We lease service robots to hotels, and the next one is a delivery robot: it takes amenities and take-away food from the front desk to the guest's room on its own, lifts included. Our units get hard use. Trolleys hit them, soup gets spilled in them, and our technicians fix them in a back corridor with hand tools. We'll build 3,000 a year, at a middle price.

It should carry two orders per trip, 10 kg each, and each guest may only get at their own. A bag 220 wide, 280 deep and 200 mm high has to fit either compartment. A litre of spilled soup must stay where it can be washed out. Whatever closes a compartment mustn't stick out into the corridor when open, mustn't push anyone with more than 50 N, and should stay shut against a 200 N tug. Keep the robot within 470 wide, 550 deep and 1,100 mm high, and under 65 kg empty. It needs 1 m/s in corridors, full load up a 1-in-12 ramp, and 10 mm steps at lift sills, and it has to turn round inside a guest lift. It must stop before a stair head even on freshly mopped stone. Eight hours on a charge at 60 W average, then it docks itself. People should notice it in a dim corridor. If it's dead or stopped, staff must be able to push it away and get the food out.

We've standardised on a 10.1 inch touchscreen with a VESA 75 back, so use that. Our trade is appliance assembly: we have no welders, and I want moulds that open straight wherever they can.

The designer's answer:

I start from the loads. I budget 58 kg empty, so with 20 kg of orders the robot weighs 78 kg, or 765 N. A 1-in-12 ramp takes 64 N of that, plus about 15 N of rolling drag. The hard case is the lift sill. A 75 mm caster meeting a 10 mm step needs a push of 0.93 times its load, and that decides the running gear.

**Getting over the sill**

Driving the front wheels and trailing casters is simplest, but the robot then turns about its front axle. At the size limits its rear corners sweep a circle of about a metre, too much for a shared lift. With the drive wheels in the middle it turns in about 590 mm. Four casters then stand at the corners, 274 by 340 mm apart. If the drive wheels were fixed, front casters on a 10 mm sill would lift the middle by about 5 mm and leave the wheels hanging. A rocker linking each drive wheel to a caster would cure that, but it would put the payload on the rocker pivots and pitch a tall body at every sill.

So each drive wheel gets its own sprung trailing arm, with its pivot 100 mm ahead of the axle and 54 mm above the floor. A coil of 3 mm wire, 1.7 N/mm and set 49.5 mm, gives 84 N. At 155 mm from the pivot it puts 84 × 155/100 = 130 N on the tyre, and the weight of wheel and arm adds about 45 N. That makes 175 N a tyre, whatever the payload, and the casters take the rest. Rubber buffers end the travel at about 15 mm down and 22 mm up.

The low pivot helps: each newton of thrust presses the tyre down by another 54/100 N. At a friction of 0.5 the pair pushes 0.5 × 350/(1 − 0.27) = 240 N. The front casters carry about 225 N with full bays, so the 10 mm step asks for 209 N. Backward the sign turns: 175/1.27 = 138 N, enough for about 5 mm. The robot therefore turns round in the lift and takes every sill forward.

The wheels are bought 24 V hub motors with 170 mm solid tyres, 7 N m rated and 15 peak, with power-off brakes. The sill takes 240/2 × 0.085 = 10 N m for a moment, and the ramp 3.4 N m. At 135 rpm they run 1.2 m/s.

**Two doors in one front**

Two 220 mm bags side by side leave 30 mm of a 470 mm width for walls and mechanism, so the compartments are stacked. Each is a seamless ABS tub, 286 mm wide at its mouth, with a loose drip tray.

A hinged door would swing nearly 290 mm into the corridor. Panels sliding sideways need 143 mm each beside the opening, and even at full width there are 92. A roller shutter fits, but its slats collect soup. I choose a sash. The upper door slides down 245 mm over the lower one, and the lower door slides up 265 mm behind the upper. Only one can open at a time, which suits one guest per stop. Both run on the same two profile rails, with two guide blocks per door. The upper door, lined inside, passes the lower one with 4 mm between them, less than a finger.

The upper door, the heavier one, weighs about 1.5 kg with its carriers, or 15 N. A worm gearmotor of 0.5 N m on a 40-tooth GT2 pulley gives 0.5/0.0127 = 39 N, and its bridge is limited to 40 N on the way up and 25 N on the way down, where the door's weight adds to it. The worm holds the door without a brake, and a slip clutch lets a hand push an open door away with about 70 N. Only one side is driven. On the other the door floats 1.5 mm each way, because 389 mm of ABS grows 0.9 mm in 30 degrees and the rails won't be perfectly parallel. A sprung solenoid bolt overlaps each shut door's drive carrier by 8 mm.

**Bones and skin**

Without welders, the structure is laser-cut, bent sheet with self-clinching nuts. A 4 mm steel hat section is the chassis, with the 6.4 kg battery low in its channel. Four turned standoffs carry a 3 mm deck, and on it two 2 mm side frames, a bay front and three aluminium bay decks make the tower. An aluminium tray behind the bays braces the frames and carries the electronics.

The skin is ABS, 3 mm thick. At 3,000 a year moulds pay, and they bring bosses, ribs and screw wells that formed sheet would need added by hand. All shells open straight. The two base shells turn in below, so their moulds open lengthwise; I drill their side screw holes in a jig to avoid slides. Opal polycarbonate strips light all four lower corners.

The scanner looks out of a 20 mm gap round the front corners and sees about 195 degrees. Scanner and camera stand on their own bracket and the front shell on another, so that a trolley doesn't knock them out of aim. Ribs inside the shell meet the chassis' edge after 0.5 mm. But the camera's lens stands only 1 mm behind its window, so a trolley's knock there is to be tested.

Two range sensors look 15 degrees down through the same gap and meet the floor 930 mm ahead of the front casters. On mopped stone, at a friction of 0.3, the tyres brake with 0.3 × 350/1.16 = 90 N. That is 1.15 m/s², so from 1.2 m/s the robot needs 0.62 m, plus 0.18 m of delay.

The touchscreen sits on a VESA 75 bracket under a 2 mm cover glass, sloped 8 degrees.

**Wires, assembly, repair**

Each motor's 7 mm power lead and 5 mm encoder lead leave through the axle and loop to follow the arm. One trunk climbs through the deck to the tray, clear of doors and scanner. The stop button halts the wheel driver at once, and two relays cut its power 0.8 s later. A small reserve battery feeds the brake release, so a flat robot can be pushed.

Wheel, arm and pivot block are built aside and go in from below. The tower is built aside too, and comes down on the springs. Battery and driver slide in from behind, the sensors and nose from ahead. Doors and cap follow, then the bays from behind, the electronics tray, the hooked side shells and the rear covers. A technician reaches the main boards through six screws. To change a hub motor he takes off the base shells, unplugs the motor's two leads, undoes the pivot block's four screws and lowers the wheel with its arm.

**Against the brief**

- Size: met, 425 mm over the side switch, 490 deep, 988 high.
- Mass: an estimated 58 kg. The changes below add perhaps 1 kg of base and 2 of bumper; the resulting 61 kg are to be weighed.
- Bag: met, about 260 by 325 mm on the tray, with 209 mm clear above its front rim.
- 10 kg each: a front caster bears about 225/2 = 113 of its rated 392 N, and the drives give 3.4 of 7 N m on the ramp; the sag of the bay floors is to be tested.
- Spill: met by calculation at gentle starts and stops, and with 2.9 litres on the level. A rim of 17 mm all round would hold only about 0.4 litre going up a 1-in-12 ramp and 0.6 going down. So the tray's rim is 30 mm high in front, which leaves the bag 209 mm, and 40 from the middle back. With 0.083 for the ramp, 0.017 for the tray's own fall and 0.051 for a start at 0.5 m/s², it holds 40²/(2 × 0.151) × 260 mm³ = 1.4 litres going up. Going down the fall helps, and while the robot brakes at 0.5 m/s² the tray holds 30²/(2 × 0.117) × 270 mm³ = 1.0 litre. A stop there at 1.15 m/s² leaves only 30²/(2 × 0.183) × 270 mm³ = 0.7 litre, a miss. The front rim must rise to 37 mm to hold a litre, which leaves the bag 202, and slosh is to be tested, above all when braking downhill.
- Doors: each has its own lock, and nothing sticks out. The steady push is met by calculation. On the way down a door's own weight adds to the motor's force, and a limit of 40 N both ways would allow 55 N at the upper door, and about 50 N where the lower one closes on a hand. With 25 N on the way down it is 25 + 15 = 40 N, to be measured. The motor's run-on against a hand comes on top, and the clutch slips only at 70 N, so it must be worked out, and the door slowed if the sum passes 50 N. The bolt is rated 400 N, but door and carriers under a 200 N tug are to be tested.
- Speed and ramp: the drive manages both, 1.2 m/s and 3.4 of 7 N m, but the test of the bumper asked for below may hold it under 1 m/s.
- Sill: missed backward. Forward, with half of those 3 kg on the front casters, it takes 0.93 × (225 + 15) = 223 of 240 N, to be tested. The drive tyres themselves need a friction of 40/75 = 0.53 to climb from rest, more than the 0.5 assumed, so the speed that carries them over must be worked out. Turning in the lift: met in an empty car 1,000 mm wide, the narrowest in EN 81-70, with 590 mm now and at most 723 after the changes. The robot must not board where guests leave it less.
- Stair head: 0.80 of 0.93 m by calculation, or 0.83 with the 3 kg more, to be tested on wet stone.
- Running time: met by calculation. A 20 Ah battery would run 512 Wh/60 W = 8.5 hours when new, and drop below eight after a loss of just over 6 percent of capacity. The battery therefore has 24 Ah, for about 1 kg more: 614 × 0.8/60 = 8.2 hours when worn to 80 percent. Channel and strap take a case of 122 by 244 by 140 mm. It needs 32 cells of 6 Ah, 33 mm across and 71 long, and three by three by four of them would take 99 by 213 by 132 mm. Whether a maker offers it in that case, and whether it lasts when worn, is to be checked.
- Docking: two brass contacts and two beacon receivers face the dock; finding it is to be tested.
- Visibility: to be tested.
- Dead robot: it can be pushed, but getting the food out is missed. The cords that free the doors lie behind the rear cover, which keeps guests out but costs staff six screws. The cords must end behind a key-locked flap in that cover, on a catch that holds them drawn until the flap shuts, since staff need their hands at the front. Whether flat palms can then slide a shut door against its clutch is to be tested.
- Screen: 10.1 inch on VESA 75, but the model needs it without its own front glass; whether the standard unit comes so must be asked of the buyer. No welding: met. Straight moulds: met, with the base shells' side holes drilled. Price: not costed yet, and due before release.

Two weak spots can't stay. A push of less than 569 × 137/900 = 87 N at 900 mm can tip the empty robot sideways, the price of a narrow footprint. The base must grow to the 470 mm allowed, with its casters 25 mm further out each side: at most 569 × 162/900 = 102 N, and with the casters swung 18 mm inward 569 × 144/900 = 91 N, against 75 now. A push test must show whether that is enough. There is no contact bumper. The base needs one front and rear, clear of camera, sensors and charge contacts, that halts the wheels, at a speed found harmless by test, which misses the brief if it is under 1 m/s; at the full 550 mm depth the robot still turns within √(470² + 550²) = 723 mm. The lower compartment's floor is only 284 mm up, a low reach for a seated guest. That stays open until the buyer says whether the desk can load such orders above.

The model that follows doesn't have the wider base, the bumper, the flap for the cords or the higher tray rim yet. It can't be released until they are all in and the tests passed.

design.py (build123d, millimetres) builds the pieces and their assembly, and ends with product, the parts list, where each made piece names the folder of its shop programs. Its other words: bodies: what moves as one, the first standing still; joins: how the copies of a body hold; joints: a tree, each at 0 in the pose drawn; stops: copies that meet at the end of a range; couples: gears, screws, belts and cables; rolls: how it runs on the floor; springs: their two ends; cables: drawn only; order: each copy with the way it comes from, and how far; show: about six seconds of the product at work; along: threaded on before the wire is fixed; carries: the load of its use; yearly: how many are made in a year; spec: the ratings, loads, sizes and flows of such a product; drives: what moves each axis; tools: tool points with their payload. Part 1 of 4:

FILE: design.py
import math
from functools import cache, partial
from itertools import pairwise

from build123d import *

# The robot drives toward -y; its left side is +x.

SIDES = (1, -1)
STANDING = (Align.CENTER, Align.CENTER, Align.MIN)
HANGING = (Align.CENTER, Align.CENTER, Align.MAX)
CLEARANCE = {2.9: 3.2, 3: 3.4, 3.5: 3.9, 4: 4.5, 5: 5.5, 6: 6.6, 8: 9}  # holes for screws
PITCH = {3: 0.5, 4: 0.7, 5: 0.8, 6: 1, 8: 1.25}
PILOT = {2.9: 2.3, 3.5: 2.8}  # cored holes for thread-forming screws
BOSS_D = {2.9: 5.8, 3.5: 6.8}
SHEET = 2  # frames, bay decks, tray and carriers
LEAD_IN = 0.5  # chamfer of bores and spigots
CLINCH_HOLE = {3: 4.2, 4: 5.4, 5: 6.4, 6: 8.7}  # for self-clinching nuts
CLINCH_BODY = {3: (6.3, 1.5), 4: (7.9, 2), 5: (8.7, 2), 6: (11, 4)}  # diameter, height
STANDOFF_HOLE = {3: 4.2, 4: 7.1}  # for self-clinching standoffs

# Skin: a rounded rectangle with a crowned front and back
HALF_W = 210
HALF_D = 245
CORNER_R = 62
CROWN_R = 2000  # of front and back
CORNER_X = HALF_W - CORNER_R
WALL = 3
WELL_WALL = 2.4  # floor of a screw well
WELL_R = 4.6
WELL_COVE = 0.7
RIB = 1.8
COVE = WALL / 2  # radius of a moulding's inside corners
EDGE_ROUND = 3  # of doors and jambs
DRAFT = 1  # degrees
DEEP_DRAFT = 0.6  # degrees, on long faces
SHUT_DRAFT = 3  # degrees, on edges along which a mould parts
SKIRT_Z = 35  # ground clearance
GAP_Z = 213  # lower edge of the scanner's gap
TOWER_Z = 233  # lower edge of the tower
SILL_Z = 265
SHOULDER_Z = 905  # upper edge of side shells and rear cover
CAP_Z = 906
WRAP_Y = 190  # where the rear cover ends
SIDE_Y = 188.5  # where the side shells end behind
JAMB_Y = 182.5  # where they end ahead, in a jamb beside the doors
GAP_Y = 163  # where the scanner's gap ends

# Base shells
BASE_TOP = 232  # under the tower, so that the base shells slide off
BASE_INSET = 3.5  # behind the tower's skin
BASE_CORNER_X = 145
BASE_ROUND = 11
BASE_LIP = 5  # turned in below
BASE_SEAM = 0.5
LIGHT_Z = 165
LIGHT_H = 16
LIGHT_X = 80  # inner end of a light strip
LIGHT_END_Y = -194
LIGHT_LEDGE = 2.5  # that the diffuser is bonded to
LIGHT_T = 1.8
LIGHT_BOARD = (92, 32)  # width, height
LIGHT_BOARD_AT = (138, -212, 158)  # x, y, z
LIGHT_HOLES = [(-26, -10), (26, -10)]
WINDOW_Z = 163
WINDOW_SIDE = 34  # a square that stands on its corner
WINDOW_R = 7
WINDOW_T = 2
WINDOW_Y = -239.5
WINDOW_LEDGE = 3  # that the window is bonded to
SONAR_Z = 197
SONAR_BAR = (48, 9)  # width and height of its mesh
SONAR_NOSE = 13
SONAR_PLAY = 0.3
SONAR_Y = -228
SONAR_SCREW_X = 30
REAR_SONAR_Z = 185
KERB_EYES = [(158, -232.5), (170, -228)]  # x, y
KERB_Z = 57
KERB_D = 6
EYE_L = 8  # of kerb sensors and dock receivers
DOCK_EYE = (58, 236, 75)  # x, y, z
BRACKET_Y = 222  # face of the two brackets that carry the base shells
NOSE_SCREWS = [(s * x, z) for x, z in ((74, 118), (48, 168)) for s in SIDES]  # x, z
TAIL_SCREWS = [(s * x, z) for x, z in ((90, 118), (30, 214)) for s in SIDES]  # x, z
SIDE_SCREW_Y = 15  # from the seam
SIDE_SCREWS = ((199.3, 70), (201.9, 219))  # x of the shell's inside, z
SIDE_WALL = 3.1  # the drafted wall, measured square to a side screw
SIDE_POST_L = 6
KNOCK_RIB_X = (88, 106, 124)  # they pass a knock on to the chassis' edge
KNOCK_RIB = (1.5, 24)  # thickness, height
KNOCK_GAP = 0.5
CONTACT = (100, 12, 10)  # length, width, thickness
CONTACT_Z = (65, 85)
CONTACT_Y = 233
CONTACT_SCREW_X = 35
CONTACT_THREAD = 6.5
CONTACT_RECESS = (140, 40)  # width, height
LUG_SLOT = (24, 10)  # length, width
LUG = (8, 0.8, 12)  # offset of its barrel, thickness, height

# Doors: the upper one slides down over the lower one, the lower one up behind it
UPPER_DOOR_Z = (535, 904)  # lower and upper edge
LOWER_DOOR_Z = (267, 560)  # lower and upper edge
RECESS = 20  # of the lower door behind the upper one
UPPER_DOOR_Y = JAMB_Y + 1.5  # where it ends
LOWER_DOOR_Y = 192.5  # where it ends
DOOR_CORNER = 30  # the upper door's top corners, seen from the side
UPPER_LIP = 14.5  # with its lining it passes the lower door with less than a finger's room
LOWER_LIP = 8.5
LINING = (296, 1.5)  # width and thickness of a door's smooth inside
LOWER_STROKE = 265
UPPER_STROKE = 245  # the open door leaves a finger's 25 mm over the sill
DOOR_FLOAT = 1.5  # each way, on the carrier that isn't driven
SLEEVE = (5, 8, 1)  # diameter, and diameter and thickness of its flange
SLEEVE_PLAY = 0.2
UPPER_BOSSES = (622, 742, 862)  # z
UPPER_BOSS_X = 194.5
UPPER_BOSS_Y = -190
DOOR_RIB_Y = 194  # the ribs keep ahead of the carriers
LOWER_BOSSES = (300, 390, 480)  # z
LOWER_BOSS_X = 154.5
LOWER_BOSS_Y = -203
SLOT_Z = 315  # foot of the dark slot
SLOT_X = 193  # its outer edge; the lower door is its inner one
JAMB_X = 178  # under the slot the jamb reaches behind the lower door
JAMB_Z = 241
STRIP = (35, 16)  # its two legs
STRIP_T = 1.5
STRIP_Y = -177
STRIP_Z = (300, 900)  # its two ends
SILL_ROUND = 8
SILL_BACK_Y = -191.5
SILL_STEP_X = 166
SILL_BOSSES = [(s * x, y) for x, y in ((60, -222), (160, -210)) for s in SIDES]  # x, y

# Cap and screen
CREST_Y = 110
CREST_Z = 988  # overall height
CREST_R = 900
SLOPE = 8  # degrees
BACK_SLOPE = 3  # degrees
BEVEL_Z = 946  # a shoulder's lower edge, amidships
BEVEL_FALL = 35  # degrees, toward the side
BEVEL_RISE = 3  # degrees, toward the back
BEVEL_ROUND = 20  # of its upper edge
CAP_ROUND = 8
CAP_DRAFT = 1.5  # degrees
CAP_LAND = (0.1, 2)  # how far the gate's land stands out, and its height
EAR = (16, 2)  # how far it hangs into the upper door's round corner, and the width of its tip
PANEL = (280, 185)  # the cover glass with its black border
PANEL_T = 2
TAPE_T = 1
PANEL_R = 4
PANEL_FROM_CREST = 225
LIT = (217, 136)  # 10.1 inch, 16:10
TAPE_WINDOW = (LIT[0] + 1, LIT[1] + 1, 1)  # width, height, corner radius
SCREEN_BODY = (235, 152, 14)  # width, height, depth
VESA = 75  # VESA MIS-D 75, with M4 threads
VESA_THREAD = 8
SCREEN_BRACKET_W = 110
SCREEN_BENDS = (-197, -26)  # y
SCREEN_BOSS_X = 40
SCREEN_BOSS_Y = (-218, -8)
CAP_BOSSES = [(168, -135, 940), (168, 170, 960)]  # x, y, and z of the frame's head under it
ANTENNA_X = 80
ANTENNA_FROM_CREST = 70

# Side shells and rear cover
SHELL_RAIL_Z = (410, 810)
SHELL_RAIL_Y = (-64, 188)  # its two ends
SHELL_RAIL_X = 192
SHELL_RAIL_LEG = 26
SHELL_BOSS_Y = (-45, 55, 155)
SHELL_SCREW_DZ = 16
SHELL_TAB_W = 24
SHELL_RELIEF = 8
HOOK_Y = -49
HOOK_L = 8
HOOK_W = 3
HOOK_PLAY = 0.5
HOOK_SLOT = (18, 3.2)  # length, height
SHELL_RIB_H = 8
SHELL_RIB_Y = 156
SHELL_RIB_Z = (290, 426, 560, 690, 826, 870)
GATE_W = 16
SHELL_GATE_Z = (TOWER_Z + SHOULDER_Z) / 2
SWITCH_AT = (110, 264)  # y, z
SWITCH_HOLE = (22, 30)  # for a 22 x 30 rocker switch
SERVICE = (216, 64)  # the buttons' recess
SERVICE_Z = 830
SERVICE_Y = 222
STOP_HOLE = 22.3  # IEC 60947-5-1, 22 mm
BUTTON_HOLE = 19.2
BUTTON_X = 52
PORT_HOLE = 12.2
JACK_HOLE = 8.2
PORT_X = 88  # the debug port on the left, the charge socket on the right
COVER_SCREWS = [(s * 163, z) for z in (300, 570, 860) for s in SIDES]  # x, z
FAN_AT = (-60, 735)  # x, z
FAN_PITCH = 50  # 60 mm fan
SPEAKER_AT = (60, 735)  # x, z
SPEAKER_PITCH = 76
COVER_BOSS_Y = 229
VENT = (3.5, 38)  # one slot
VENT_PITCH = 7
GRILLE_SLOTS = 8
INLET_SLOTS = 24
INLET_Z = 310
COVER_RIB_Z = (400, 490, 650)
COVER_LIP = 12

# Chassis and running gear
CHASSIS_T = 4
FLOOR_Z = 36
WING_Z = 90
CHANNEL_X = 71
WING_X = 189
WING_R = 60
FLANGE_X = SIDE_SCREWS[0][0] - SIDE_POST_L  # inside of the flange that guards a wheel
FLANGE = (125, 55, 84)  # half length, lower edge, upper edge beside the wheel
FLOOR_TOP = FLOOR_Z + CHASSIS_T
WING_TOP = WING_Z + CHASSIS_T
WHEEL_D = 170
WHEEL_W = 45
WHEEL_X = 165
AXLE_D = 16
AXLE_FLATS = 14
AXLE_Z = WHEEL_D / 2
RIM_R = 70
DRUM_R = 61
DRUM_W = 26
SHOULDER_D = 25
LEAD_X = 135
MOTOR_LEADS = {"power": (7, 3), "encoder": (5, -4)}  # diameter, and y where it leaves the axle
LEAD_EXIT = (14.5, 8)  # length, width
WHEEL_CUT = (139, 98)  # inner x, half length
ARM_CUT = (84, -65, 82)  # inner x, front y, rear y
TONGUE = (28, -40)  # width, y of its end
CASTERS = [(sx * 137, sy * 170) for sy in (-1, 1) for sx in SIDES]  # as far out as they can swivel within the skirt
CASTER_D = 75
CASTER_TRAIL = 18
CASTER_PLATE = (62, 3)  # side, thickness
CASTER_PITCH = 46
ARM_X = 113
ARM_W = 50
ARM_T = 4
ARM_Z = 62.5
WEB_Y = -65  # where the arm's web begins
CHEEK_Z = 43
CHEEK_END = 76
PIVOT_Y = -100
PIVOT_Z = 54  # a newton of thrust presses the tyre down with 0.54 N more, and a newton of braking with as much less
PIVOT_D = 10
BUSH_D = 12
BUSH_FLANGE = 1
BUSH_PRESS = 0.08  # on its diameter
BUSH_OVERSIZE = 0.03  # of its bore once it is pressed in
NOSE_R = 11
BLOCK = (39.2, 40, 55)  # x, y, z
BLOCK_Y = -92
BLOCK_FOOT = (25, 10)  # length, height
BLOCK_LEAD_IN = 1
BLOCK_PITCH = (24, 26)
BLOCK_THREAD = 14
DOWEL_D = 5  # ISO 2338
DOWEL_HOLE = {"press": 4.98, "slip": 5.05, "loose": 5.2}
BLOCK_DOWEL = (12, 28)  # length, pitch
SADDLE_DOWEL = (35, 46)  # length, pitch
PIN_HEAD = (16, 3)  # diameter, height
PIN_GRIP = 50.8
PIN_GROOVE = (9, 1.2)  # diameter and width for DIN 6799 9
PIN_TIP = 3
PIN_PLAY = 0.04  # comes off the pin
CHEEK_STEP = (45, 65)  # behind the pivot, where the cheeks narrow
CHEEK_RELIEF = 6  # between a cheek's nose and the web's bend
CLAMP_W = 34
CLAMP_L = 56
CLAMP_PITCH = (18, 30)
SADDLE_H = 25
CAP_H = 12
AXLE_PLAY = 0.1
# A spring of 1.7 N/mm, set 49.5 mm, presses its tyre down with about 175 N, and 4 N more for each mm that the wheel rises.
# The casters keep two fifths of the empty robot's weight. With full bays and from rest the tyres push them up a step of 15 mm at a friction
# of 0.5, and of 20 mm at 0.6. Backward they manage only 5 mm, so the robot turns round in a lift, and takes every sill forward.
SPRING_Y = 55
SPRING_D = 36
SPRING_WIRE = 3
SPRING_COILS = 13.5
SPRING_FREE = 170
SEAT_D = 38
SEAT_T = 3
SPIGOT_D = 29
SPIGOT_H = 8
GUIDE_L = 45
GUIDE_THREAD = 12
BUFFER = (15, 10)  # diameter, height
DROOP_BUFFER_Y = -57
BUMP_BUFFER_Y = -50
STANDOFFS = [(sx * 178, sy * 115) for sy in (-1, 1) for sx in SIDES]
STANDOFF_D = 20
STANDOFF_THREAD = 20
BATTERY = (122.4, 244.4, 140)  # x, y, z
BATTERY_SOCKET = (46, 110)  # x, y
PAD = (40, 200, 6)  # width, length, thickness
PAD_R = 3
STRAP_W = 60
STRAP_Y = 124
STRAP_FOOT = 152
PAD_SQUEEZE = 1.5
STRAP_SCREWS = [(s * 15, 141) for s in SIDES]
STRAP_STUDS = [(x, -y) for x, y in STRAP_SCREWS]
STUD_SHOULDER = (5.5, 2.5)  # diameter, height
STRAP_FORK = 6
# The cliff sensors look out of the scanner's gap, over its plane, and meet the floor 930 mm ahead of the front casters and 130 mm outside them.
# It backs at 0.15 m/s, and then stops in 30 of the 60 mm by which the rear ones lead their casters.
CLIFF_AT = (115, -212)  # x, y
CLIFF_DIP = 15  # degrees
CLIFF_YAW = 10  # degrees, outward
CLIFF_BODY = (22, 18, 12)  # width, length, height
CLIFF_EYE = (-10, -4.5)  # y and z from its seat
CLIFF_LEAD = (9, -5.7)  # y and z from its seat
CLIFF_EARS = [(s * 17, 0) for s in SIDES]
REAR_CLIFF_AT = [(s * 100, 214) for s in SIDES]
REAR_CLIFF_PITCH = 30
LEAD_HOLE = 16
LEAD_HOLE_AT = (160, 65)  # y, z
BRACKET_T = 4
BRACKET_X = (75, 105)  # inner and outer edge of a foot
BRACKET_FOOT_Y = 192
BRACKET_WAIST_Z = 138
BRACKET_SCREWS = [(s * 90, -202) for s in SIDES]
SHELF_Z = 189
SHELF_W = 96
SHELF_Y = (-213, -154)  # its front edge, and the back of its upright
SENSOR_TOE = (28, -208)  # inner x, y of its end
SENSOR_SCREWS = [(s * 38, y) for y in (-200, -174) for s in SIDES]
CAMERA_LIP = (48, 148)  # width, lower edge
NOSE_BRACKET = (120, 178)  # width, top
NOSE_NOTCH = (68, 126)  # width, lower edge
LIDAR_Y = -188
LIDAR_PITCH = 44
LIDAR_HEAD = 56
SCAN_Z = 224
CAMERA = (28, 22, 11)  # width, height, depth
CAMERA_NOSE = (27, 15, 7)  # width, height, corner radius; it reaches into the opening behind the window
LENS_GAP = 1  # to the window
GASKET_T = 3
GASKET_SQUEEZE = 1
GASKET_HOLE = 9
CAMERA_PITCH = 36
LENS_D = 8
LENS_X = 6  # the lens on one side, the emitter on the other
REAR_BRACKET = (168, 224)  # width, top
DRIVER = (150, 97, 31)  # width, height, depth
DRIVER_Z = 154
DRIVER_PITCH = (140, 70)

# Tower frame
DECK_Z = 235
DECK_T = 3
DECK_INSET = 8
DECK_TOP = DECK_Z + DECK_T
TRUNK_HOLE = (150, 50)
TRUNK_R = 12
TRUNK_Y = 186
SEAM_TAB = (SIDE_SCREWS[1][0] - SIDE_POST_L + DECK_T, 60, 210)  # x, width, z of its lower edge
GAP_COVER_T = 1.5
GAP_COVER_INSET = 8.5
GAP_COVER_X = 195
GAP_WALL_Y = -150
GAP_WALL_TOP = 226.5  # it passes under the cliff sensors
GAP_SPACER = 25  # the cover floats over the front shell's rim, so that no knock reaches the scanner
GAP_COVER_Z = SHELF_Z + GAP_SPACER + GAP_COVER_T
GAP_SCREWS = [(s * 38, y) for y in (-204, -166) for s in SIDES]
FRAME_X = 150
FRAME_FRONT = -189
FRAME_BACK = 190
FRAME_STEP_Y = 146  # where its head steps up
FRAME_FOOT_X = 126
FRAME_LIP_X = 163
FRAME_HEAD_X = 180
FRAME_OUT = FRAME_X + SHEET
FRAME_WINDOWS = [(-20, 130, 295, 530), (-20, 130, 660, 880), (-150, -70, 675, 880)]  # y from, y to, z from, z to
MOTOR_WINDOW = (-45, 42, 545, 608)  # the door motor is changed through it
FOOT_SCREWS = [(135, y) for y in (-165, -70, 100, 170)]
FRAME_HOLE = 16
FRAME_HOLE_AT = (60, 570)  # y, z
BAY_Z = (266, 634)  # faces of the bays' decks
CEILING_Z = 899  # face of the top deck
BAY_DECK_BACK = 140
BAY_DECK_LEG = 20
BAY_DECK_HOLE_Z = 11
BAY_DECK_SCREW_Y = (-140, -10, 120)
BAY_DECK_SCREW_X = (-110, 0, 110)
BAY_DECK_WINDOWS = (-100, 62)  # y
BAY_DECK_WINDOW = (220, 100)
LINER = (292, 261, 349)  # width, height, depth
LINER_Y = -206  # its mouth stands out of the bay front, close to the lower door
LINER_SEAT_Y = FRAME_FRONT + 2 * SHEET  # where it lies on its deck's edge
LINER_R = 20
LINER_BOSSES = [(sx * 118, sz * 100) for sz in SIDES for sx in SIDES]
LINER_PILOT = (16, 18)  # width, length
LINER_PILOT_X = -115
PILOT_SLOT = (16.6, 4)
LAMP_AT = (112, 70)  # x, z from the liner's middle
LAMP_HOLE = 20
REST_X = (-90, 0, 90)
REST_H = 3
MOUTH = (293, 263)  # opening for a liner
MOUTH_R = 20.5
DRIP_W = (282, 270)  # of a drip tray, ahead and behind
DRIP_L = 336
DRIP_Y = -204  # its front edge
DRIP_RIM = (30, 40)  # over its floor, in front and from the middle back
DRIP_WALL = 2.5
DRIP_R = (12, 6)  # of its corners, and round its floor
DRIP_FALL = 1  # degrees, toward the back
DRIP_HEEL = 1  # height of its ribs at the back
DRIP_RIB = 1.5
DRIP_RIB_X = (-110, -55, 0, 55, 110)
DRIP_RIB_Y = (15, 120, 225, 320)  # behind its front edge
DRIP_STOP = (80, 9)  # x, and y behind its front edge
FRONT_TOP = 921
TRAY_Y = 153
TRAY_BACK = 215
TRAY_Z = (250, 900)  # lower and upper edge
TRAY_LIP_X = 175
TRAY_SCREW_Y = 176
TRAY_SCREW_Z = (268, 598, 884)
TRAY_HOLE = 22
TRAY_HOLES = [(s * 108, 570) for s in SIDES]
BOARD = (140, 90)
POWER_BOARD = (200, 90)
BOARD_T = 1.6
BOARD_LIFT = 8
POWER_BOARD_Z = 335
DOOR_BOARD_Z = 730  # 95 mm over the computer, for the plugs and bends of its USB lead
BOARD_SCREWS = [(x, s * 40) for s in SIDES for x in (-65, 0, 65)]
POWER_SCREWS = [(x, s * 40) for s in SIDES for x in (-95, 0, 95)]
CONVERTER = (74, 40, 24)  # width, height, depth
CONVERTER_AT = (70, 422)  # x, z
CONVERTER_PITCH = 92
RESERVE = (110, 36, 26)  # width, height, depth
RESERVE_AT = (40, 876)  # x, z
RESERVE_PITCH = 128
COMPUTER = (150, 110, 45)  # width, height, depth
COMPUTER_Z = 535
COMPUTER_PITCH = (166, 80)

# Plugs, sockets and clips (edge 1 is the upper one, -1 the lower)
POWER_PLUGS = {"battery": (46, -1), "drive": (20, -1), "halt": (-18.5, -1), "charge": (-35, -1), "switch": (-53, -1), "converter": (-14, 1),
               "stop": (-31, 1), "monitor": (-50, 1), "door board": (-68, 1), "socket": (-83, 1)}  # x, edge
DOOR_PLUGS = {"lower motor": (60, -24), "lower open": (60, -8), "lower shut": (60, 4), "lower lamp": (60, 15), "upper lamp": (60, 25),
              "left lights": (40, -38), "upper motor": (-60, -24), "upper shut": (-60, -8), "upper open": (-60, 4), "supply": (-60, 17.5),
              "reserve": (-60, 30), "right lights": (-40, -38), "lower lock": (44, 38), "upper lock": (-44, 38)}
DRIVER_PLUGS = {"kerb 1": (36, 1), "kerb 2": (44, 1), "supply": (20, 1), "left cliff": (0, 1), "right cliff": (-8, 1), "halt": (-18.5, 1),
                "bus": (-45, 1), "release": (-58, 1), "left dock": (58, -1), "left rear cliff": (46, -1), "right rear cliff": (-46, -1),
                "right dock": (-58, -1)}
MOTOR_PLUGS = {"power": (50, 118, 22), "encoder": (50, 134, 16)}  # x, z and width, on the driver's face
COMPUTER_PLUGS = {"rear sonar": (58, -1), "sonar": (31, -1), "lidar": (6, -1), "camera": (-12, -1), "battery": (-25, -1), "driver": (-45, -1),
                  "fan": (52, 1), "left antenna": (32, 1), "port": (17, 1), "button": (2, 1), "screen": (-14, 1), "right antenna": (-32, 1),
                  "speaker": (-50, 1)}
COMPUTER_LOW_PLUGS = {"supply": (POWER_PLUGS["converter"][0], -1), "monitor": (POWER_PLUGS["monitor"][0], -1), "door board": (-58, 1)}
WIDE_PLUGS = ("supply", "lidar", "camera", "port", "screen", "monitor", "door board")
END_PLUG_Z = 6  # two sockets on one end of a unit, over and under its middle
PLUG_L = 35  # straight room ahead of a USB socket
USB_X = 18
LIGHT_PLUG_X = 8
SOCKET = 7
WIDE_SOCKET = 16
WIRE_SADDLE = (26, 38)  # clear width and height
TRUNK_SADDLE = (26, 24)  # clear width and height
WIRE_CLIP = (10, 16)  # clear width and height
SADDLE_WALL = 1.5
TRUNK_SADDLES = [(-2, -60), (-2, 70)]  # x, y
TRAY_SADDLE = (108, 605)  # x, z
DECK_CLIPS = [(146, -40), (146, 40)]  # x, y
FRAME_CLIPS = [(-72, 400), (-72, 470)]  # y, z
MOTOR_CLIP = (86, 95)  # x, y
KERB_CLIP = (164, -172)  # x, y
EDGE_PLUG_Y = 169
RISER_Y = 192
DRIVER_PLUG_Y = 203

# Door drive with MGN12H guides and GT2 belts
RAIL_Y = -168
RAIL_Z = 255
RAIL_L = 430
RAIL_PITCH = 25
RAIL_FIRST = 15
RAIL_SCREWED = (0, 4, 8, 12, 16)  # the holes that take a screw
GUIDE_H = 13  # MGN12H
GUIDE_PITCH = 20  # MGN12H
LOWER_BLOCK_Z = 300
UPPER_BLOCK_Z = 622
CARRIER_X = FRAME_OUT + GUIDE_H
CARRIER_BACK = -152
CARRIER_TIP_X = 201  # of an upper carrier's flange
CARRIER_PAD = 44
CARRIER_END = 18
CARRIER_ARM_Y = (-150, -128)
CARRIER_FLAG_Y = -92
BELT_X = 160.5
BELT_Y = -100
BELT_W = 6
BELT_T = 0.8  # its back, without the teeth
BELT_PITCH = 2  # GT2
PULLEY_TEETH = 40
PULLEY_R = 12.5
IDLER_Z = 255
IDLER_SLEEVE = 14
PULLEY_Z = 585
PULLEY_HUB = 8
BELT_TRAVEL = 4  # of the motor, to tension its belt
GEARBOX_HOLES = [(dy, s * 14) for dy in (-14, 28) for s in SIDES]
GRIP_Z = 286
GRIP = (20, 9)  # length, height
GRIP_SCREW_Y = (-22, -11)
END_STOP = 12  # diameter of a door buffer
END_STOP_L = 10
END_STOP_Y = -134
GRIP_TOP = GRIP_Z + LOWER_STROKE
GRIP_ENDS = {1: (GRIP_Z, GRIP_TOP), -1: (GRIP_TOP - UPPER_STROKE, GRIP_TOP)}  # of the belt grip on each side
SENSE_Y = -98
SENSE_EAR = 12
SENSE_GAP = 1  # to the carrier, half of the switches' assured range

# Door locks: a sprung bolt lies in the way of each shut door's drive carrier, and its solenoid draws it back
LOCK_BODY = (24, 54, 28)  # width, length, height
LOCK_Y = -82
LOCK_EARS = [(s * 16, y) for y in (16, 30) for s in SIDES]  # across, and behind that face
LOCK_EAR_T = 2
BOLT = 10  # square
BOLT_X = 169.5  # it reaches over the belt
BOLT_STROKE = 10
BOLT_BITE = 8  # how far it overlaps the carrier
BOLT_PLAY = 1  # to the carrier
BOLT_GUIDE = 22  # its square length within the body
PLUNGER = (5, 6)  # diameter, and length of its tail behind the body
RELEASE_X = 166  # where a release cord passes the tray's lip
RELEASE_DZ = 20  # from its bolt, the way that its door opens
RELEASE_HOLE = 3.2
RELEASE_KNOB = (9, 10)  # diameter, length


def tan(degrees):
    return math.tan(math.radians(degrees))


def grid(across, along, centre=(0, 0)):
    """The four corners of a hole pattern."""
    return [(centre[0] + a * across / 2, centre[1] + b * along / 2) for b in SIDES for a in SIDES]


def facet(way, distance):
    """The cap's front (way -1) or rear (way 1) slope, so far from the crest."""
    slope = tan(SLOPE if way < 0 else BACK_SLOPE)
    normal = Vector(0, way * slope, 1).normalized()
    plane = Plane(Vector(0, CREST_Y, CREST_Z - CREST_R) + normal * CREST_R, x_dir=(1, 0, 0), z_dir=normal)
    return plane.shift_origin(plane.from_local_coords((0, way * (distance - CREST_R * slope))))


def swing(face, y, z):
    """The angle about a swing arm's pivot between the point y, z and a level face so high over the pivot."""
    return math.degrees(math.asin(face / math.hypot(y, z)) - math.atan2(z, y))


# Sizes that follow from those above
SCREEN = facet(-1, PANEL_FROM_CREST)
SCREEN_BACK = SCREEN.offset(-PANEL_T - TAPE_T - SCREEN_BODY[2])
CAMERA_REACH = -WINDOW_Y - BRACKET_Y
GASKET_SEAT = CAMERA_REACH - GASKET_T + GASKET_SQUEEZE
SCREEN_TAB_Z = [SCREEN_BACK.origin.Z + (y - SCREEN_BACK.origin.Y) * tan(SLOPE) for y in SCREEN_BENDS]
AXLE_END, AXLE_SHOULDER = ARM_X - CLAMP_W / 2 - WHEEL_X, ARM_X + CLAMP_W / 2 - WHEEL_X
CASTER_AXLE = CASTER_D / 2 - WING_Z
SEAT_Z = ARM_Z + ARM_T
AXLE_CAP_Z = AXLE_Z + AXLE_FLATS / 2
AXLE_SLOT = SEAT_Z + SADDLE_H - (AXLE_Z - AXLE_FLATS / 2)
FOOT_TOP = WING_Z - BLOCK[2] + BLOCK_FOOT[1]
SPRING_L = DECK_Z - GUIDE_L - SEAT_Z - SEAT_T
DROOP = swing(ARM_Z - PIVOT_Z, DROOP_BUFFER_Y + BUFFER[0] / 2 - PIVOT_Y, FOOT_TOP + BUFFER[1] - PIVOT_Z)
BUMP = -swing(SEAT_Z - PIVOT_Z, BUMP_BUFFER_Y + BUFFER[0] / 2 - PIVOT_Y, WING_Z - BUFFER[1] - PIVOT_Z)
BLOCK_DOWELS, SADDLE_DOWELS = ([(0, s * pitch / 2) for s in SIDES] for _, pitch in (BLOCK_DOWEL, SADDLE_DOWEL))
CLIFFS = [Pos(s * CLIFF_AT[0], CLIFF_AT[1]) * Rot(0, 0, s * CLIFF_YAW) for s in SIDES]
REAR_CLIFF_SCREWS = [(x + s * REAR_CLIFF_PITCH / 2, y) for x, y in REAR_CLIFF_AT for s in SIDES]
SIDE_POSTS = [[(s * SIDE_SCREW_Y, z) for s in SIDES] for _, z in SIDE_SCREWS]
STRAP_Z = FLOOR_TOP + 2 * PAD[2] + BATTERY[2] - PAD_SQUEEZE
GRIP_Y = BELT_Y - PULLEY_R
LINER_Z = [z + LINER[1] / 2 - (LINER_SEAT_Y - LINER_Y) * tan(DRAFT) for z in BAY_Z]
LAMPS = [(LAMP_AT[0], z + LAMP_AT[1]) for z in LINER_Z]
LINER_SCREWS = [(x, z + dz) for z in LINER_Z for x, dz in LINER_BOSSES]
BOARD_HOLES = [(x, z + dz) for z, screws in ((POWER_BOARD_Z, POWER_SCREWS), (DOOR_BOARD_Z, BOARD_SCREWS)) for x, dz in screws]
UNIT_HOLES = [*[(x + s * pitch / 2, z) for (x, z), pitch in ((CONVERTER_AT, CONVERTER_PITCH), (RESERVE_AT, RESERVE_PITCH)) for s in SIDES],
              *grid(*COMPUTER_PITCH, (0, COMPUTER_Z))]
SPEAKER_SCREWS = [(SPEAKER_AT[0] + s * SPEAKER_PITCH / 2, SPEAKER_AT[1]) for s in SIDES]
REST_Y = LINER_SEAT_Y + REST_H / tan(DRAFT)
DRIP_TOE = DRIP_HEEL + DRIP_L * tan(DRAFT + DRIP_FALL)
RAIL_HOLES = [RAIL_FIRST + k * RAIL_PITCH for k in RAIL_SCREWED]
BAY_DECK_SCREW_Z = [*(z - BAY_DECK_HOLE_Z for z in BAY_Z), CEILING_Z + BAY_DECK_HOLE_Z]
CASTER_SCREWS = [p for caster in CASTERS for p in grid(CASTER_PITCH, CASTER_PITCH, caster)]
DECK_SCREWS = [(y, z) for z in BAY_DECK_SCREW_Z for y in BAY_DECK_SCREW_Y]
FRONT_SCREWS = [(x, z) for z in BAY_DECK_SCREW_Z for x in BAY_DECK_SCREW_X]
TRAY_SCREWS = [(TRAY_SCREW_Y, z) for z in TRAY_SCREW_Z]
SHELL_RAIL_SCREWS = [(TRAY_SCREW_Y, z - SHELL_SCREW_DZ) for z in SHELL_RAIL_Z]
RAIL_SCREWS = [(RAIL_Y, RAIL_Z + z) for z in RAIL_HOLES]
SENSE_Z = {s: ((low, 1), (high, -1)) for s, (low, high) in GRIP_ENDS.items()}  # height, and the way its ear points
SWITCH_SCREWS = {s: [(SENSE_Y, z + way * SENSE_EAR) for z, way in ends] for s, ends in SENSE_Z.items()}
LOCK_Z = {s: z + s * (GRIP[0] / 2 + BOLT_PLAY + BOLT / 2) for s, z in ((1, GRIP_Z), (-1, GRIP_TOP))}  # over the left carrier, under the right one
LOCK_SCREWS = {s: [(LOCK_Y + y, z + across) for across, y in LOCK_EARS] for s, z in LOCK_Z.items()}
RELEASES = {s: (s * RELEASE_X, z + s * RELEASE_DZ) for s, z in LOCK_Z.items()}
END_STOPS = {s: [(END_STOP_Y, z - way * (GRIP[0] + END_STOP) / 2) for z, way in ends] for s, ends in SENSE_Z.items()}


# ---------------------------------------------------------------- sketches and features that pieces share


def front(y):
    """The upright plane at y: its axes are x and z, and it looks toward -y."""
    return Plane.XZ.offset(-y)


def level(z):
    return Plane.XY.offset(z)


def flank(x):
    """The upright plane at x: its axes are y and z."""
    return Plane.YZ.offset(x)


def nose(inset, corner_x=CORNER_X, lean=0, back=0):
    """The front half of the plan, so far inside the skin; its sides open by lean and run to y = back."""
    r, turn = CORNER_R - inset, math.asin(corner_x / (CROWN_R - CORNER_R))
    centre = Vector(corner_x, CROWN_R - HALF_D - (CROWN_R - CORNER_R) * math.cos(turn))
    crown, side = centre + Vector(math.sin(turn), -math.cos(turn)) * r, centre + Vector(r, 0).rotate(Axis.Z, -lean)
    end = Vector(side.X + (back - side.Y) * tan(lean), back)
    with BuildSketch() as sketch:
        with BuildLine():
            mirror([RadiusArc(crown, side, -r), Line(side, end)], Plane.YZ)
            ThreePointArc((-crown.X, crown.Y), (0, inset - HALF_D), crown)
            Line((-end.X, back), end)
        make_face()
    return sketch.sketch


@cache
def plan(inset, corner_x=CORNER_X):
    """The whole plan, so far inside the skin."""
    half = nose(inset, corner_x)
    with BuildSketch() as sketch:
        add(half)
        add(half, rotation=180)
    return sketch.sketch


def patch(u0, u1, v0, v1, radius=0):
    """A rectangle between its edges."""
    with BuildSketch() as sketch:
        with Locations(((u0 + u1) / 2, (v0 + v1) / 2)):
            Rectangle(abs(u1 - u0), abs(v1 - v0))
        if radius:
            fillet(sketch.vertices(), radius)
    return sketch.sketch


def outline(*corners):
    """A polygon; a third number rounds that corner."""
    turn = sum(a[0] * b[1] - a[1] * b[0] for a, b in pairwise((*corners, corners[0])))
    with BuildSketch() as sketch:
        Polygon(*[c[:2] for c in corners][:: 1 if turn > 0 else -1], align=None)
        for corner in corners:
            if len(corner) > 2:
                fillet(sketch.vertices().sort_by_distance((*corner[:2], 0))[0], corner[2])
    return sketch.sketch


def folded(t, *path):
    """The section of a bent sheet that lies left of path, with inside radii of one thickness."""
    points = [Vector(p) for p in path]
    normals = [Vector(a.Y - b.Y, b.X - a.X).normalized() for a, b in pairwise(points)]
    near, far = [path[0]], [tuple(points[0] + normals[0] * t)[:2]]
    for point, (m, n) in zip(points[1:], pairwise(normals)):
        other, left = point + (m + n) * t / (1 + m.dot(n)), m.cross(n).Z > 0
        near.append((point.X, point.Y, 2 * t if left else t))
        far.append((other.X, other.Y, t if left else 2 * t))
    return outline(*near, path[-1], tuple(points[-1] + normals[-1] * t)[:2], *reversed(far))


def holes(plane, points, d, reach=6):
    """Holes through the wall that lies at plane."""
    with BuildSketch(plane) as sketch:
        with Locations(*points):
            Circle(d / 2)
    extrude(sketch.sketch, amount=reach, both=True, mode=Mode.SUBTRACT)


def tapped(plane, points, d, depth):
    """Blind metric threads into the face at plane, drilled two pitches deeper."""
    core, end = (d - PITCH[d]) / 2, depth + 2 * PITCH[d]
    bore = turned((0, 0), (d / 2, 0), (d / 2, -depth), (core, -depth), (core, -end), (0, -end - core / tan(59)))
    with Locations(*[plane.location * Pos(p) for p in points]):
        add(bore, mode=Mode.SUBTRACT)


def turned(*corners):
    """A solid of revolution about z from its half section in radius and height."""
    with BuildPart() as part:
        revolve(Plane.XZ * outline(*corners), Axis.Z)
    return part.part


def mirrored(piece):
    with BuildPart() as part:
        add(piece)
        mirror(about=Plane.YZ, mode=Mode.REPLACE)
    return part.part


def core_pin(screw, length):
    """The drafted hole of a thread-forming screw, from its mouth at z = 0."""
    mouth = PILOT[screw] / 2 + 0.05
    return turned((0, 0), (mouth, 0), (mouth - length * tan(DEEP_DRAFT), length), (0, length))


def bosses(plane, points, screw, room, reach=45):
    """Cored screw bosses whose seats lie in plane. They rise to the wall round room(), and are cored down to it."""
    places = [plane.location * Pos(p) for p in points]
    with BuildPart() as posts:
        with Locations(*places):
            Cone(BOSS_D[screw] / 2, BOSS_D[screw] / 2 + reach * tan(DEEP_DRAFT), reach, align=STANDING)
        add(room(WALL / 2), mode=Mode.INTERSECT)
    with BuildPart() as pins:
        with Locations(*places):
            add(core_pin(screw, reach))
        add(room(WALL), mode=Mode.INTERSECT)
    add(posts.part)
    add(pins.part, mode=Mode.SUBTRACT)


def well(y, points, grow, reach=30):
    """The room of screw wells whose heads sit at y, made larger by grow."""
    r = WELL_R + grow
    with BuildPart() as part:
        with Locations(*[front(y + grow).location * Pos(p) for p in points]):
            add(turned((0, 0), (r, 0, WELL_COVE + grow), (r + reach * tan(DRAFT), reach), (0, reach)))
    return part.part


def pocket(size, z, y, grow, reach=30):
    """The room of a flat-floored recess in a front wall, made larger by grow."""
    with BuildPart() as part:
        with BuildSketch(front(y + grow)):
            with Locations((0, z)):
                RectangleRounded(size[0] + 2 * grow, size[1] + 2 * grow, 6 + grow)
        extrude(amount=reach)
        draft(part.faces().sort_by(Axis.Y)[1:-1], front(y + grow), -3 * DRAFT)
        fillet(part.faces().sort_by(Axis.Y)[-1].edges(), COVE + grow)
    return part.part


def sunk(body, recesses, wall):
    """A body that lies so far under a skin, less its recesses, whose mouths are rounded."""
    with BuildPart() as part:
        add(body)
        for recess in recesses:
            add(recess, mode=Mode.SUBTRACT)
            fillet(part.edges(Select.NEW), COVE + WALL - wall)
    return part.part


# ---------------------------------------------------------------- skin


def wrap(inset, z0, z1, edge, draft=DEEP_DRAFT):
    """The solid front of the tower between two heights, round both corners to y = -edge."""
    reach = HALF_D + 5 - edge
    close = reach * tan(draft)
    with BuildPart() as part:
        extrude(level(z0 - 5) * nose(inset), amount=z1 - z0 + 10)
        side = outline((-edge, z0), (-edge, z1), (-edge - reach, z1 - close), (-edge - reach, z0 + close))
        extrude(Plane.YZ * side, amount=HALF_W + 5, both=True, mode=Mode.INTERSECT)
    return part.part


def rib(inset, z, edge, lip):
    """A level rib behind a wrapped panel."""
    with BuildPart() as part:
        add(wrap(inset + WALL / 2, z - 0.5, z + 0.5, edge + 4, -DEEP_DRAFT))
        extrude(nose(inset + lip), amount=CAP_Z, mode=Mode.SUBTRACT)
    return part.part


def door_room(inset, heights, edge, wall):
    """What lies so far under a door's skin."""
    with BuildPart() as part:
        add(wrap(inset + wall, heights[0] + wall, heights[1] - wall, edge))
        fillet(part.edges().filter_by(GeomType.LINE, reverse=True), COVE if wall else EDGE_ROUND)
    return part.part


def door(inset, heights, edge, lip, boss_x, boss_y, boss_z):
    """A door skin with lips above and below, and a rib at each pair of bosses."""
    room = partial(door_room, inset, heights, edge)
    with BuildPart() as part:
        add(room(0))
        add(room(WALL), mode=Mode.SUBTRACT)
        extrude(nose(inset + lip), amount=CAP_Z, mode=Mode.SUBTRACT)
        add([rib(inset, z, DOOR_RIB_Y, lip) for z in boss_z])
        points = [(s * boss_x, z) for z in boss_z for s in SIDES]
        bosses(front(boss_y), points, 3.5, lambda wall: wrap(inset + wall, *heights, edge))
    return part.part


def door_corner(reach=10):
    """What is cut from both top corners of the upper door."""
    top = UPPER_DOOR_Z[1]
    low, high = (-UPPER_DOOR_Y, top - DOOR_CORNER), (-UPPER_DOOR_Y - DOOR_CORNER, top - DOOR_CORNER * tan(DEEP_DRAFT))
    with BuildPart() as part:
        with BuildSketch(Plane.YZ):
            with BuildLine():
                RadiusArc(high, low, DOOR_CORNER + 1)
                Polyline(low, (reach - UPPER_DOOR_Y, low[1]), (reach - UPPER_DOOR_Y, top + reach), (high[0], top + reach), high)
            make_face()
        extrude(amount=HALF_W + reach, both=True)
    return part.part


def make_upper_door():
    with BuildPart() as part:
        add(door(0, UPPER_DOOR_Z, UPPER_DOOR_Y, UPPER_LIP, UPPER_BOSS_X, UPPER_BOSS_Y, UPPER_BOSSES))
        add(door_corner(), mode=Mode.SUBTRACT)
    return part.part


def make_lower_door():
    return door(RECESS, LOWER_DOOR_Z, LOWER_DOOR_Y, LOWER_LIP, LOWER_BOSS_X, LOWER_BOSS_Y, LOWER_BOSSES)


def door_lining(inset, heights):
    """A smooth sheet over a door's lips and ribs, so that nothing in the bay can catch on them."""
    width, t = LINING
    with BuildPart() as part:
        with BuildSketch(level(heights[0] + 1)):
            add(nose(inset))
            add(nose(inset + t), mode=Mode.SUBTRACT)
            add(patch(-width / 2, width / 2, -HALF_D, -WRAP_Y), mode=Mode.INTERSECT)
        extrude(amount=heights[1] - heights[0] - 2)
    return part.part


def make_upper_lining():
    return door_lining(UPPER_LIP, UPPER_DOOR_Z)


def make_lower_lining():
    return door_lining(RECESS + LOWER_LIP, LOWER_DOOR_Z)


@cache
def cover_room(wall):
    """What lies so far under the rear cover's skin, which is open below."""
    with BuildPart() as part:
        add(wrap(wall, TOWER_Z - 3 * wall, SHOULDER_Z - wall, WRAP_Y))
        fillet(part.faces().sort_by(Axis.Z)[-1].edges().filter_by(GeomType.LINE, reverse=True), COVE)
    wells = well(-TRAY_BACK - WELL_WALL, COVER_SCREWS, wall * WELL_WALL / WALL)
    return sunk(part.part, [pocket(SERVICE, SERVICE_Z, -SERVICE_Y, wall), wells], wall)


def make_rear_cover():  # drawn facing -y
    with BuildPart() as part:
        add(cover_room(0))
        add(cover_room(WALL), mode=Mode.SUBTRACT)
        extrude(level(SHOULDER_Z - 10) * nose(COVER_LIP), amount=20, mode=Mode.SUBTRACT)
        add([rib(0, z, WRAP_Y, COVER_LIP) for z in COVER_RIB_Z])
        bosses(front(-COVER_BOSS_Y), grid(FAN_PITCH, FAN_PITCH, FAN_AT) + SPEAKER_SCREWS, 3.5, cover_room, 20)
        with BuildSketch(front(-HALF_D)):
            for centre, count in ((FAN_AT, GRILLE_SLOTS), (SPEAKER_AT, GRILLE_SLOTS), ((0, INLET_Z), INLET_SLOTS)):
                with Locations(centre), GridLocations(VENT_PITCH, 0, count, 1):
                    SlotOverall(VENT[1], VENT[0], rotation=90)
        extrude(amount=-8, mode=Mode.SUBTRACT)
        holes(front(-SERVICE_Y), [(0, SERVICE_Z)], STOP_HOLE)
        holes(front(-SERVICE_Y), [(s * BUTTON_X, SERVICE_Z) for s in SIDES], BUTTON_HOLE)
        holes(front(-SERVICE_Y), [(-PORT_X, SERVICE_Z)], PORT_HOLE)
        holes(front(-SERVICE_Y), [(PORT_X, SERVICE_Z)], JACK_HOLE)
        holes(front(-TRAY_BACK), COVER_SCREWS, CLEARANCE[4])
    return part.part


def side_room(wall):
    """What lies so far under a side shell's skin, which is open below."""
    reach = HALF_W + 5 - JAMB_X
    close, ahead, behind, top, bottom = reach * tan(DRAFT), wall - JAMB_Y, SIDE_Y - wall, SHOULDER_Z - wall, TOWER_Z - 3 * wall
    with BuildPart() as part:
        extrude(level(bottom - 5) * Rot(0, 0, 180) * nose(wall, back=HALF_D), amount=top - bottom + 10)
        ends = outline((JAMB_X, ahead), (JAMB_X + reach, ahead + close), (JAMB_X + reach, behind - close), (JAMB_X, behind))
        extrude(ends, amount=CAP_Z + 10, mode=Mode.INTERSECT)
        height = outline((JAMB_X, bottom), (JAMB_X + reach, bottom + close), (JAMB_X + reach, top - close), (JAMB_X, top))
        extrude(Plane.XZ * height, amount=HALF_D, both=True, mode=Mode.INTERSECT)
        if wall:
            fillet([e for e in part.edges() if e.center().X > JAMB_X + 1 and e.center().Z > SILL_Z], COVE)
        else:
            fillet(part.edges().filter_by(Axis.Z).sort_by_distance((HALF_W, ahead, SHELL_GATE_Z))[0], EDGE_ROUND)
    return part.part


def side_rim(low=TOWER_Z - 20, high=CAP_Z + 20, inboard=FRAME_X):
    """What is cut from a side shell's rim: the carriers' slot, and room for the base deck."""
    foot = HALF_W - WALL - 1.5
    return outline((inboard, low), (foot, low), (foot, JAMB_Z), (JAMB_X, JAMB_Z + 1), (JAMB_X, SLOT_Z - 1), (SLOT_X, SLOT_Z), (SLOT_X, high),
                   (inboard, high))

@cache
def side_shell():
    with BuildPart() as part:
        add(side_room(0))
        add(side_room(WALL), mode=Mode.SUBTRACT)
        extrude(Plane.XZ * side_rim(), amount=HALF_D, both=True, mode=Mode.SUBTRACT)
        ribs = [patch(-SHELL_RIB_Y, SHELL_RIB_Y + 15, z - RIB / 2, z + RIB / 2) for z in SHELL_RIB_Z]
        ribs += [patch(y - RIB / 2, y + RIB / 2, SHELL_RIB_Z[0], SHELL_RIB_Z[-1]) for y in SHELL_BOSS_Y]
        for strip in ribs:
            extrude(-(flank(HALF_W - WALL / 2) * strip).face(), amount=SHELL_RIB_H + WALL / 2, taper=DRAFT)
        land = patch(SIDE_Y - 1, SIDE_Y, SHELL_GATE_Z - GATE_W / 2, SHELL_GATE_Z + GATE_W / 2)
        extrude(flank(SLOT_X) * land, amount=WALL)  # for the gate
        points = [(y, z + SHELL_SCREW_DZ) for z in SHELL_RAIL_Z for y in SHELL_BOSS_Y]
        bosses(flank(SHELL_RAIL_X), points, 3.5, side_room, 20)
    return part.part


def make_left_shell():
    return side_shell()


def make_right_shell():
    with BuildPart() as part:
        add(mirrored(side_shell()))
        with BuildSketch(flank(-HALF_W)):
            with Locations(SWITCH_AT):
                RectangleRounded(*SWITCH_HOLE, 1)
        extrude(amount=WALL + 1, both=True, mode=Mode.SUBTRACT)
    return part.part


def make_slot_strip():
    """A black angle that closes the carriers' slot from behind."""
    (w, d), t = STRIP, STRIP_T
    with BuildPart() as part:
        with BuildSketch():
            add(outline((0, 0, 2), (0, d), (-t, d), (-t, t, 0.5), (-w, t), (-w, 0)))
        extrude(amount=(STRIP_Z[1] - STRIP_Z[0]) / 2, both=True)
    return part.part


def sill_back(low=TOWER_Z - 5, high=SILL_Z + 5, reach=60):
    """What is cut from behind the sill: it stands against the bay front, and steps back to the side shells."""
    with BuildPart() as part:
        ends = [(-JAMB_Y - BASE_SEAM - (SILL_Z - z) * tan(SHUT_DRAFT), z) for z in (high, low)]
        extrude(Plane.YZ * outline(*ends, (0, low), (0, high)), amount=HALF_W + reach, both=True)
        extrude(level(low) * patch(-SILL_STEP_X, SILL_STEP_X, SILL_BACK_Y - BASE_SEAM, 0), amount=high - low)
    return part.part


def sill_room(wall):
    """What lies so far under the sill's skin. Its top sheds drips toward the front."""
    with BuildPart() as part:
        extrude(level(TOWER_Z) * nose(wall), amount=SILL_Z - TOWER_Z + 10, taper=CAP_DRAFT)
        split(bisect_by=Plane((0, -JAMB_Y, SILL_Z - wall), z_dir=(0, -tan(DRAFT), 1)), keep=Keep.BOTTOM)
        top = part.faces().sort_by(Axis.Z)[-1]
        fillet(top.edges().sort_by(Axis.Y)[:-1], SILL_ROUND - wall)
        extrude(patch(-HALF_W - 5, HALF_W + 5, 2 - JAMB_Y, 5), amount=CAP_Z, mode=Mode.SUBTRACT)
    return part.part


def make_sill():
    with BuildPart() as part:
        add(sill_room(0))
        add(sill_room(WALL), mode=Mode.SUBTRACT)
        add(sill_back(), mode=Mode.SUBTRACT)
        bosses(level(DECK_TOP), SILL_BOSSES, 3.5, sill_room)
    return part.part


@cache
def cap_room(wall):
    """What lies so far under the cap's skin: a deck that rises toward the back between two bevelled shoulders, on an upright band."""
    ahead, behind, drop = facet(-1, HALF_D + CREST_Y + 20).offset(-wall), facet(1, HALF_D - CREST_Y + 20).offset(-wall), EAR[0] + 1
    ridge, low = Axis(ahead.origin, ahead.y_dir).intersect(behind), CAP_Z - 2 * drop
    with BuildPart() as roof:
        start, end = ((plane.origin.Y, plane.origin.Z) for plane in (ahead, behind))
        side = outline((start[0], low), start, (ridge.Y, ridge.Z, CREST_R - wall), end, (end[0], low))
        extrude(Plane.YZ * side, amount=HALF_W + 10, both=True)
        for s in SIDES:
            bevel = Plane((s * HALF_W, 0, BEVEL_Z), z_dir=(s * tan(BEVEL_FALL), -tan(BEVEL_RISE), 1)).offset(-wall)
            split(bisect_by=bevel, keep=Keep.BOTTOM)
            edges = roof.faces().filter_by(bevel)[0].edges()
            fillet([e for e in edges if all(abs(v.X) < HALF_W for v in e.vertices())], BEVEL_ROUND - wall)
    with BuildPart() as part:
        extrude(level(CAP_Z - drop) * plan(wall - drop * tan(CAP_DRAFT)), amount=CREST_Z - CAP_Z + drop + 5, taper=CAP_DRAFT)
        add(roof.part, mode=Mode.INTERSECT)
        band = [f for f in part.faces() if abs(f.normal_at().Z) < 0.1]
        crease = [e for f in band for e in f.edges() if e.bounding_box().min.Z > CAP_Z + 5]
        fillet(crease, CAP_ROUND - wall)
    return part.part


def cap_rim(reach=30):
    """What is cut from under the cap: all but an ear in each round corner of the upper door."""
    (drop, tip), back, far = EAR, -JAMB_Y - 1, HALF_D + reach
    root, heel = (-UPPER_DOOR_Y - DOOR_CORNER, CAP_Z), (back - drop * tan(SHUT_DRAFT), CAP_Z - drop)
    toe = (heel[0] - tip, heel[1])
    with BuildPart() as part:
        with BuildSketch(Plane.YZ):
            with BuildLine():
                RadiusArc(root, toe, DOOR_CORNER + 3)
                Polyline(toe, heel, (back, CAP_Z), (far, CAP_Z), (far, heel[1] - reach), (-far, heel[1] - reach), (-far, CAP_Z), root)
            make_face()
        extrude(amount=HALF_W + reach, both=True)
    return part.part


def screen_cut(size, radius, floor):
    """An upright pocket round something of that size in the cap's front slope, down to floor below the slope."""
    with BuildPart() as part:
        with BuildSketch(level(CAP_Z + 10)):
            with Locations((0, SCREEN.origin.Y)):
                RectangleRounded(size[0], size[1] * math.cos(math.radians(SLOPE)), radius)
        extrude(amount=CREST_Z - CAP_Z)
        split(bisect_by=SCREEN.offset(-floor))
    return part.part


def cap_hollow(wall):
    """The room under the cap, less the floor of the panel's recess."""
    with BuildPart() as part:
        add(cap_room(wall))
        add(screen_cut([v + 1.2 + 2 * wall for v in PANEL], PANEL_R + 0.5 + wall, PANEL_T + TAPE_T + wall), mode=Mode.SUBTRACT)
    return part.part


def make_cap():
    with BuildPart() as part:
        add(cap_hollow(0))
        add(cap_hollow(WALL), mode=Mode.SUBTRACT)
        add(cap_rim(), mode=Mode.SUBTRACT)
        add(screen_cut([v + 6 for v in SCREEN_BODY[:2]], PANEL_R, 10), mode=Mode.SUBTRACT)
        land = patch(HALF_W - 1, HALF_W + CAP_LAND[0], -GATE_W / 2, GATE_W / 2)
        extrude(level(CAP_Z) * land, amount=CAP_LAND[1])  # for the gate
        for x, y, z in CAP_BOSSES:
            bosses(level(z), [(s * x, y) for s in SIDES], 3.5, cap_room)
        for y, z in zip(SCREEN_BOSS_Y, SCREEN_TAB_Z):
            bosses(level(z), [(s * SCREEN_BOSS_X, y) for s in SIDES], 2.9, cap_room, 25)
    return part.part


def make_screen_tape():
    """Black foam tape that bonds and seals the cover glass to the cap, and dams the clear adhesive round the display's sensor."""
    with BuildPart() as part:
        with BuildSketch():
            RectangleRounded(*PANEL, PANEL_R)
            RectangleRounded(*TAPE_WINDOW, mode=Mode.SUBTRACT)
        extrude(amount=TAPE_T)
    return part.part


@cache
def base_body(wall):
    """What lies so far under a base shell's skin. Its underside rises toward the nose, for draft."""
    top = Plane((0, 0, BASE_TOP + 1), x_dir=(-1, 0, 0), z_dir=(0, 0, -1))
    with BuildPart() as part:
        extrude(top * nose(BASE_INSET + wall, BASE_CORNER_X, DEEP_DRAFT, 20), amount=BASE_TOP, taper=DRAFT)
        split(bisect_by=Plane((0, -HALF_D, SKIRT_Z + wall), z_dir=(0, tan(DRAFT - DEEP_DRAFT), 1)))
        bottom = part.faces().sort_by(Axis.Z)[0]
        fillet(bottom.edges().sort_by(Axis.Y)[:-1], BASE_ROUND - wall)
    return part.part.rotate(Axis(top.origin, (1, 0, 0)), -DEEP_DRAFT)


def base_side(gap):
    """The side view that a base shell is trimmed to; the front one steps down at the scanner's gap."""
    far, slope = -HALF_D - 50, tan(DEEP_DRAFT)
    foot = -GAP_Y - (BASE_TOP - GAP_Z) * tan(SHUT_DRAFT)
    step = [(-GAP_Y, BASE_TOP - GAP_Y * slope), (foot, GAP_Z), (far, GAP_Z + (far - foot) * slope)] if gap else [(far, BASE_TOP + far * slope)]
    return Plane.YZ * outline((far, -20), (-BASE_SEAM, -20), (-BASE_SEAM, BASE_TOP), *step)


def base_opening():
    """The plan of the opening under the base."""
    return nose(BASE_INSET + (BASE_TOP - SKIRT_Z) * tan(DRAFT) + BASE_LIP, BASE_CORNER_X, DEEP_DRAFT, 20)


def light_cut(shrink, short=0, draft=0):
    """The outline of the light strip at +x, smaller by shrink and short of its rear end, drawn out toward -y."""
    with BuildPart() as part:
        with BuildSketch(front(LIGHT_END_Y - short)):
            with Locations((LIGHT_X + HALF_W / 2, LIGHT_Z)):
                SlotOverall(HALF_W - 2 * shrink, LIGHT_H - 2 * shrink)
        extrude(amount=HALF_D + LIGHT_END_Y, taper=draft)
    return part.part


def knock_ribs():
    """Upright ribs that end just short of the chassis' edge."""
    (t, height), z = KNOCK_RIB, WING_Z + CHASSIS_T / 2
    with BuildPart() as part:
        for x in [s * x for x in KNOCK_RIB_X for s in SIDES]:
            rib_end = front(-BRACKET_Y - KNOCK_GAP) * patch(x - t / 2, x + t / 2, z - height / 2, z + height / 2)
            extrude(rib_end, amount=HALF_D - BRACKET_Y, taper=-DEEP_DRAFT)
        add(base_body(WALL / 2), mode=Mode.INTERSECT)
    return part.part


def base_shell(room, gap, sonar_z):
    """Half of the base's skin, with both light strips' recesses, the bosses of their boards, and a sonar's seat."""
    with BuildPart() as lights:
        add(light_cut(0))
        add(base_body(WALL / 2), mode=Mode.SUBTRACT)
        add(light_cut(LIGHT_LEDGE, 2 * LIGHT_LEDGE))
        mirror(about=Plane.YZ)
    x, y, z = LIGHT_BOARD_AT
    with BuildPart() as part:
        add(room(0))
        add(room(WALL), mode=Mode.SUBTRACT)
        extrude(base_side(gap), amount=HALF_W + 5, both=True, mode=Mode.INTERSECT)
        extrude(base_opening(), amount=SKIRT_Z + 10, mode=Mode.SUBTRACT)
        add(lights.part, mode=Mode.SUBTRACT)
        bosses(front(y), [(s * (x + dx), z + dz) for dx, dz in LIGHT_HOLES for s in SIDES], 2.9, base_body)
        bosses(front(SONAR_Y), [(s * SONAR_SCREW_X, sonar_z) for s in SIDES], 2.9, base_body)
        with BuildSketch(front(WINDOW_Y)):
            with Locations((0, sonar_z)):
                SlotOverall(*[size + 2 * SONAR_PLAY for size in SONAR_BAR])
        extrude(amount=2 * WALL, both=True, mode=Mode.SUBTRACT)
        add(knock_ribs())
    return part.part


def side_drilled(moulding):
    """A base shell with the holes of its side screws, which are drilled in a jig."""
    with BuildPart() as part:
        add(moulding)
        holes(Plane.YZ, [(-SIDE_SCREW_Y, z) for _, z in SIDE_SCREWS], CLEARANCE[4], HALF_W)
    return part.part


def base_front_moulding():
    with BuildPart() as part:
        add(base_shell(base_body, True, SONAR_Z))
        bosses(front(-BRACKET_Y), NOSE_SCREWS, 3.5, base_body)
        with BuildSketch(front(WINDOW_Y)):
            with Locations((0, WINDOW_Z)):
                RectangleRounded(WINDOW_SIDE + 0.6, WINDOW_SIDE + 0.6, WINDOW_R + 0.3, rotation=45)
        extrude(amount=5, mode=Mode.SUBTRACT)
        with BuildSketch(front(WINDOW_Y)):
            with Locations((0, WINDOW_Z)):
                RectangleRounded(WINDOW_SIDE - 2 * WINDOW_LEDGE, WINDOW_SIDE - 2 * WINDOW_LEDGE, WINDOW_R - WINDOW_LEDGE, rotation=45)
        extrude(amount=-WALL, mode=Mode.SUBTRACT)
        holes(front(WINDOW_Y), [(x, KERB_Z) for x, _ in KERB_EYES], KERB_D + 0.2, 20)
    return part.part


def make_base_front():
    return side_drilled(base_front_moulding())


@cache
def base_rear_room(wall):
    """What lies so far under the rear base shell's skin."""
    wells = well(-BRACKET_Y - WELL_WALL, TAIL_SCREWS, wall * WELL_WALL / WALL)
    return sunk(base_body(wall), [pocket(CONTACT_RECESS, sum(CONTACT_Z) / 2, -CONTACT_Y, wall), wells], wall)
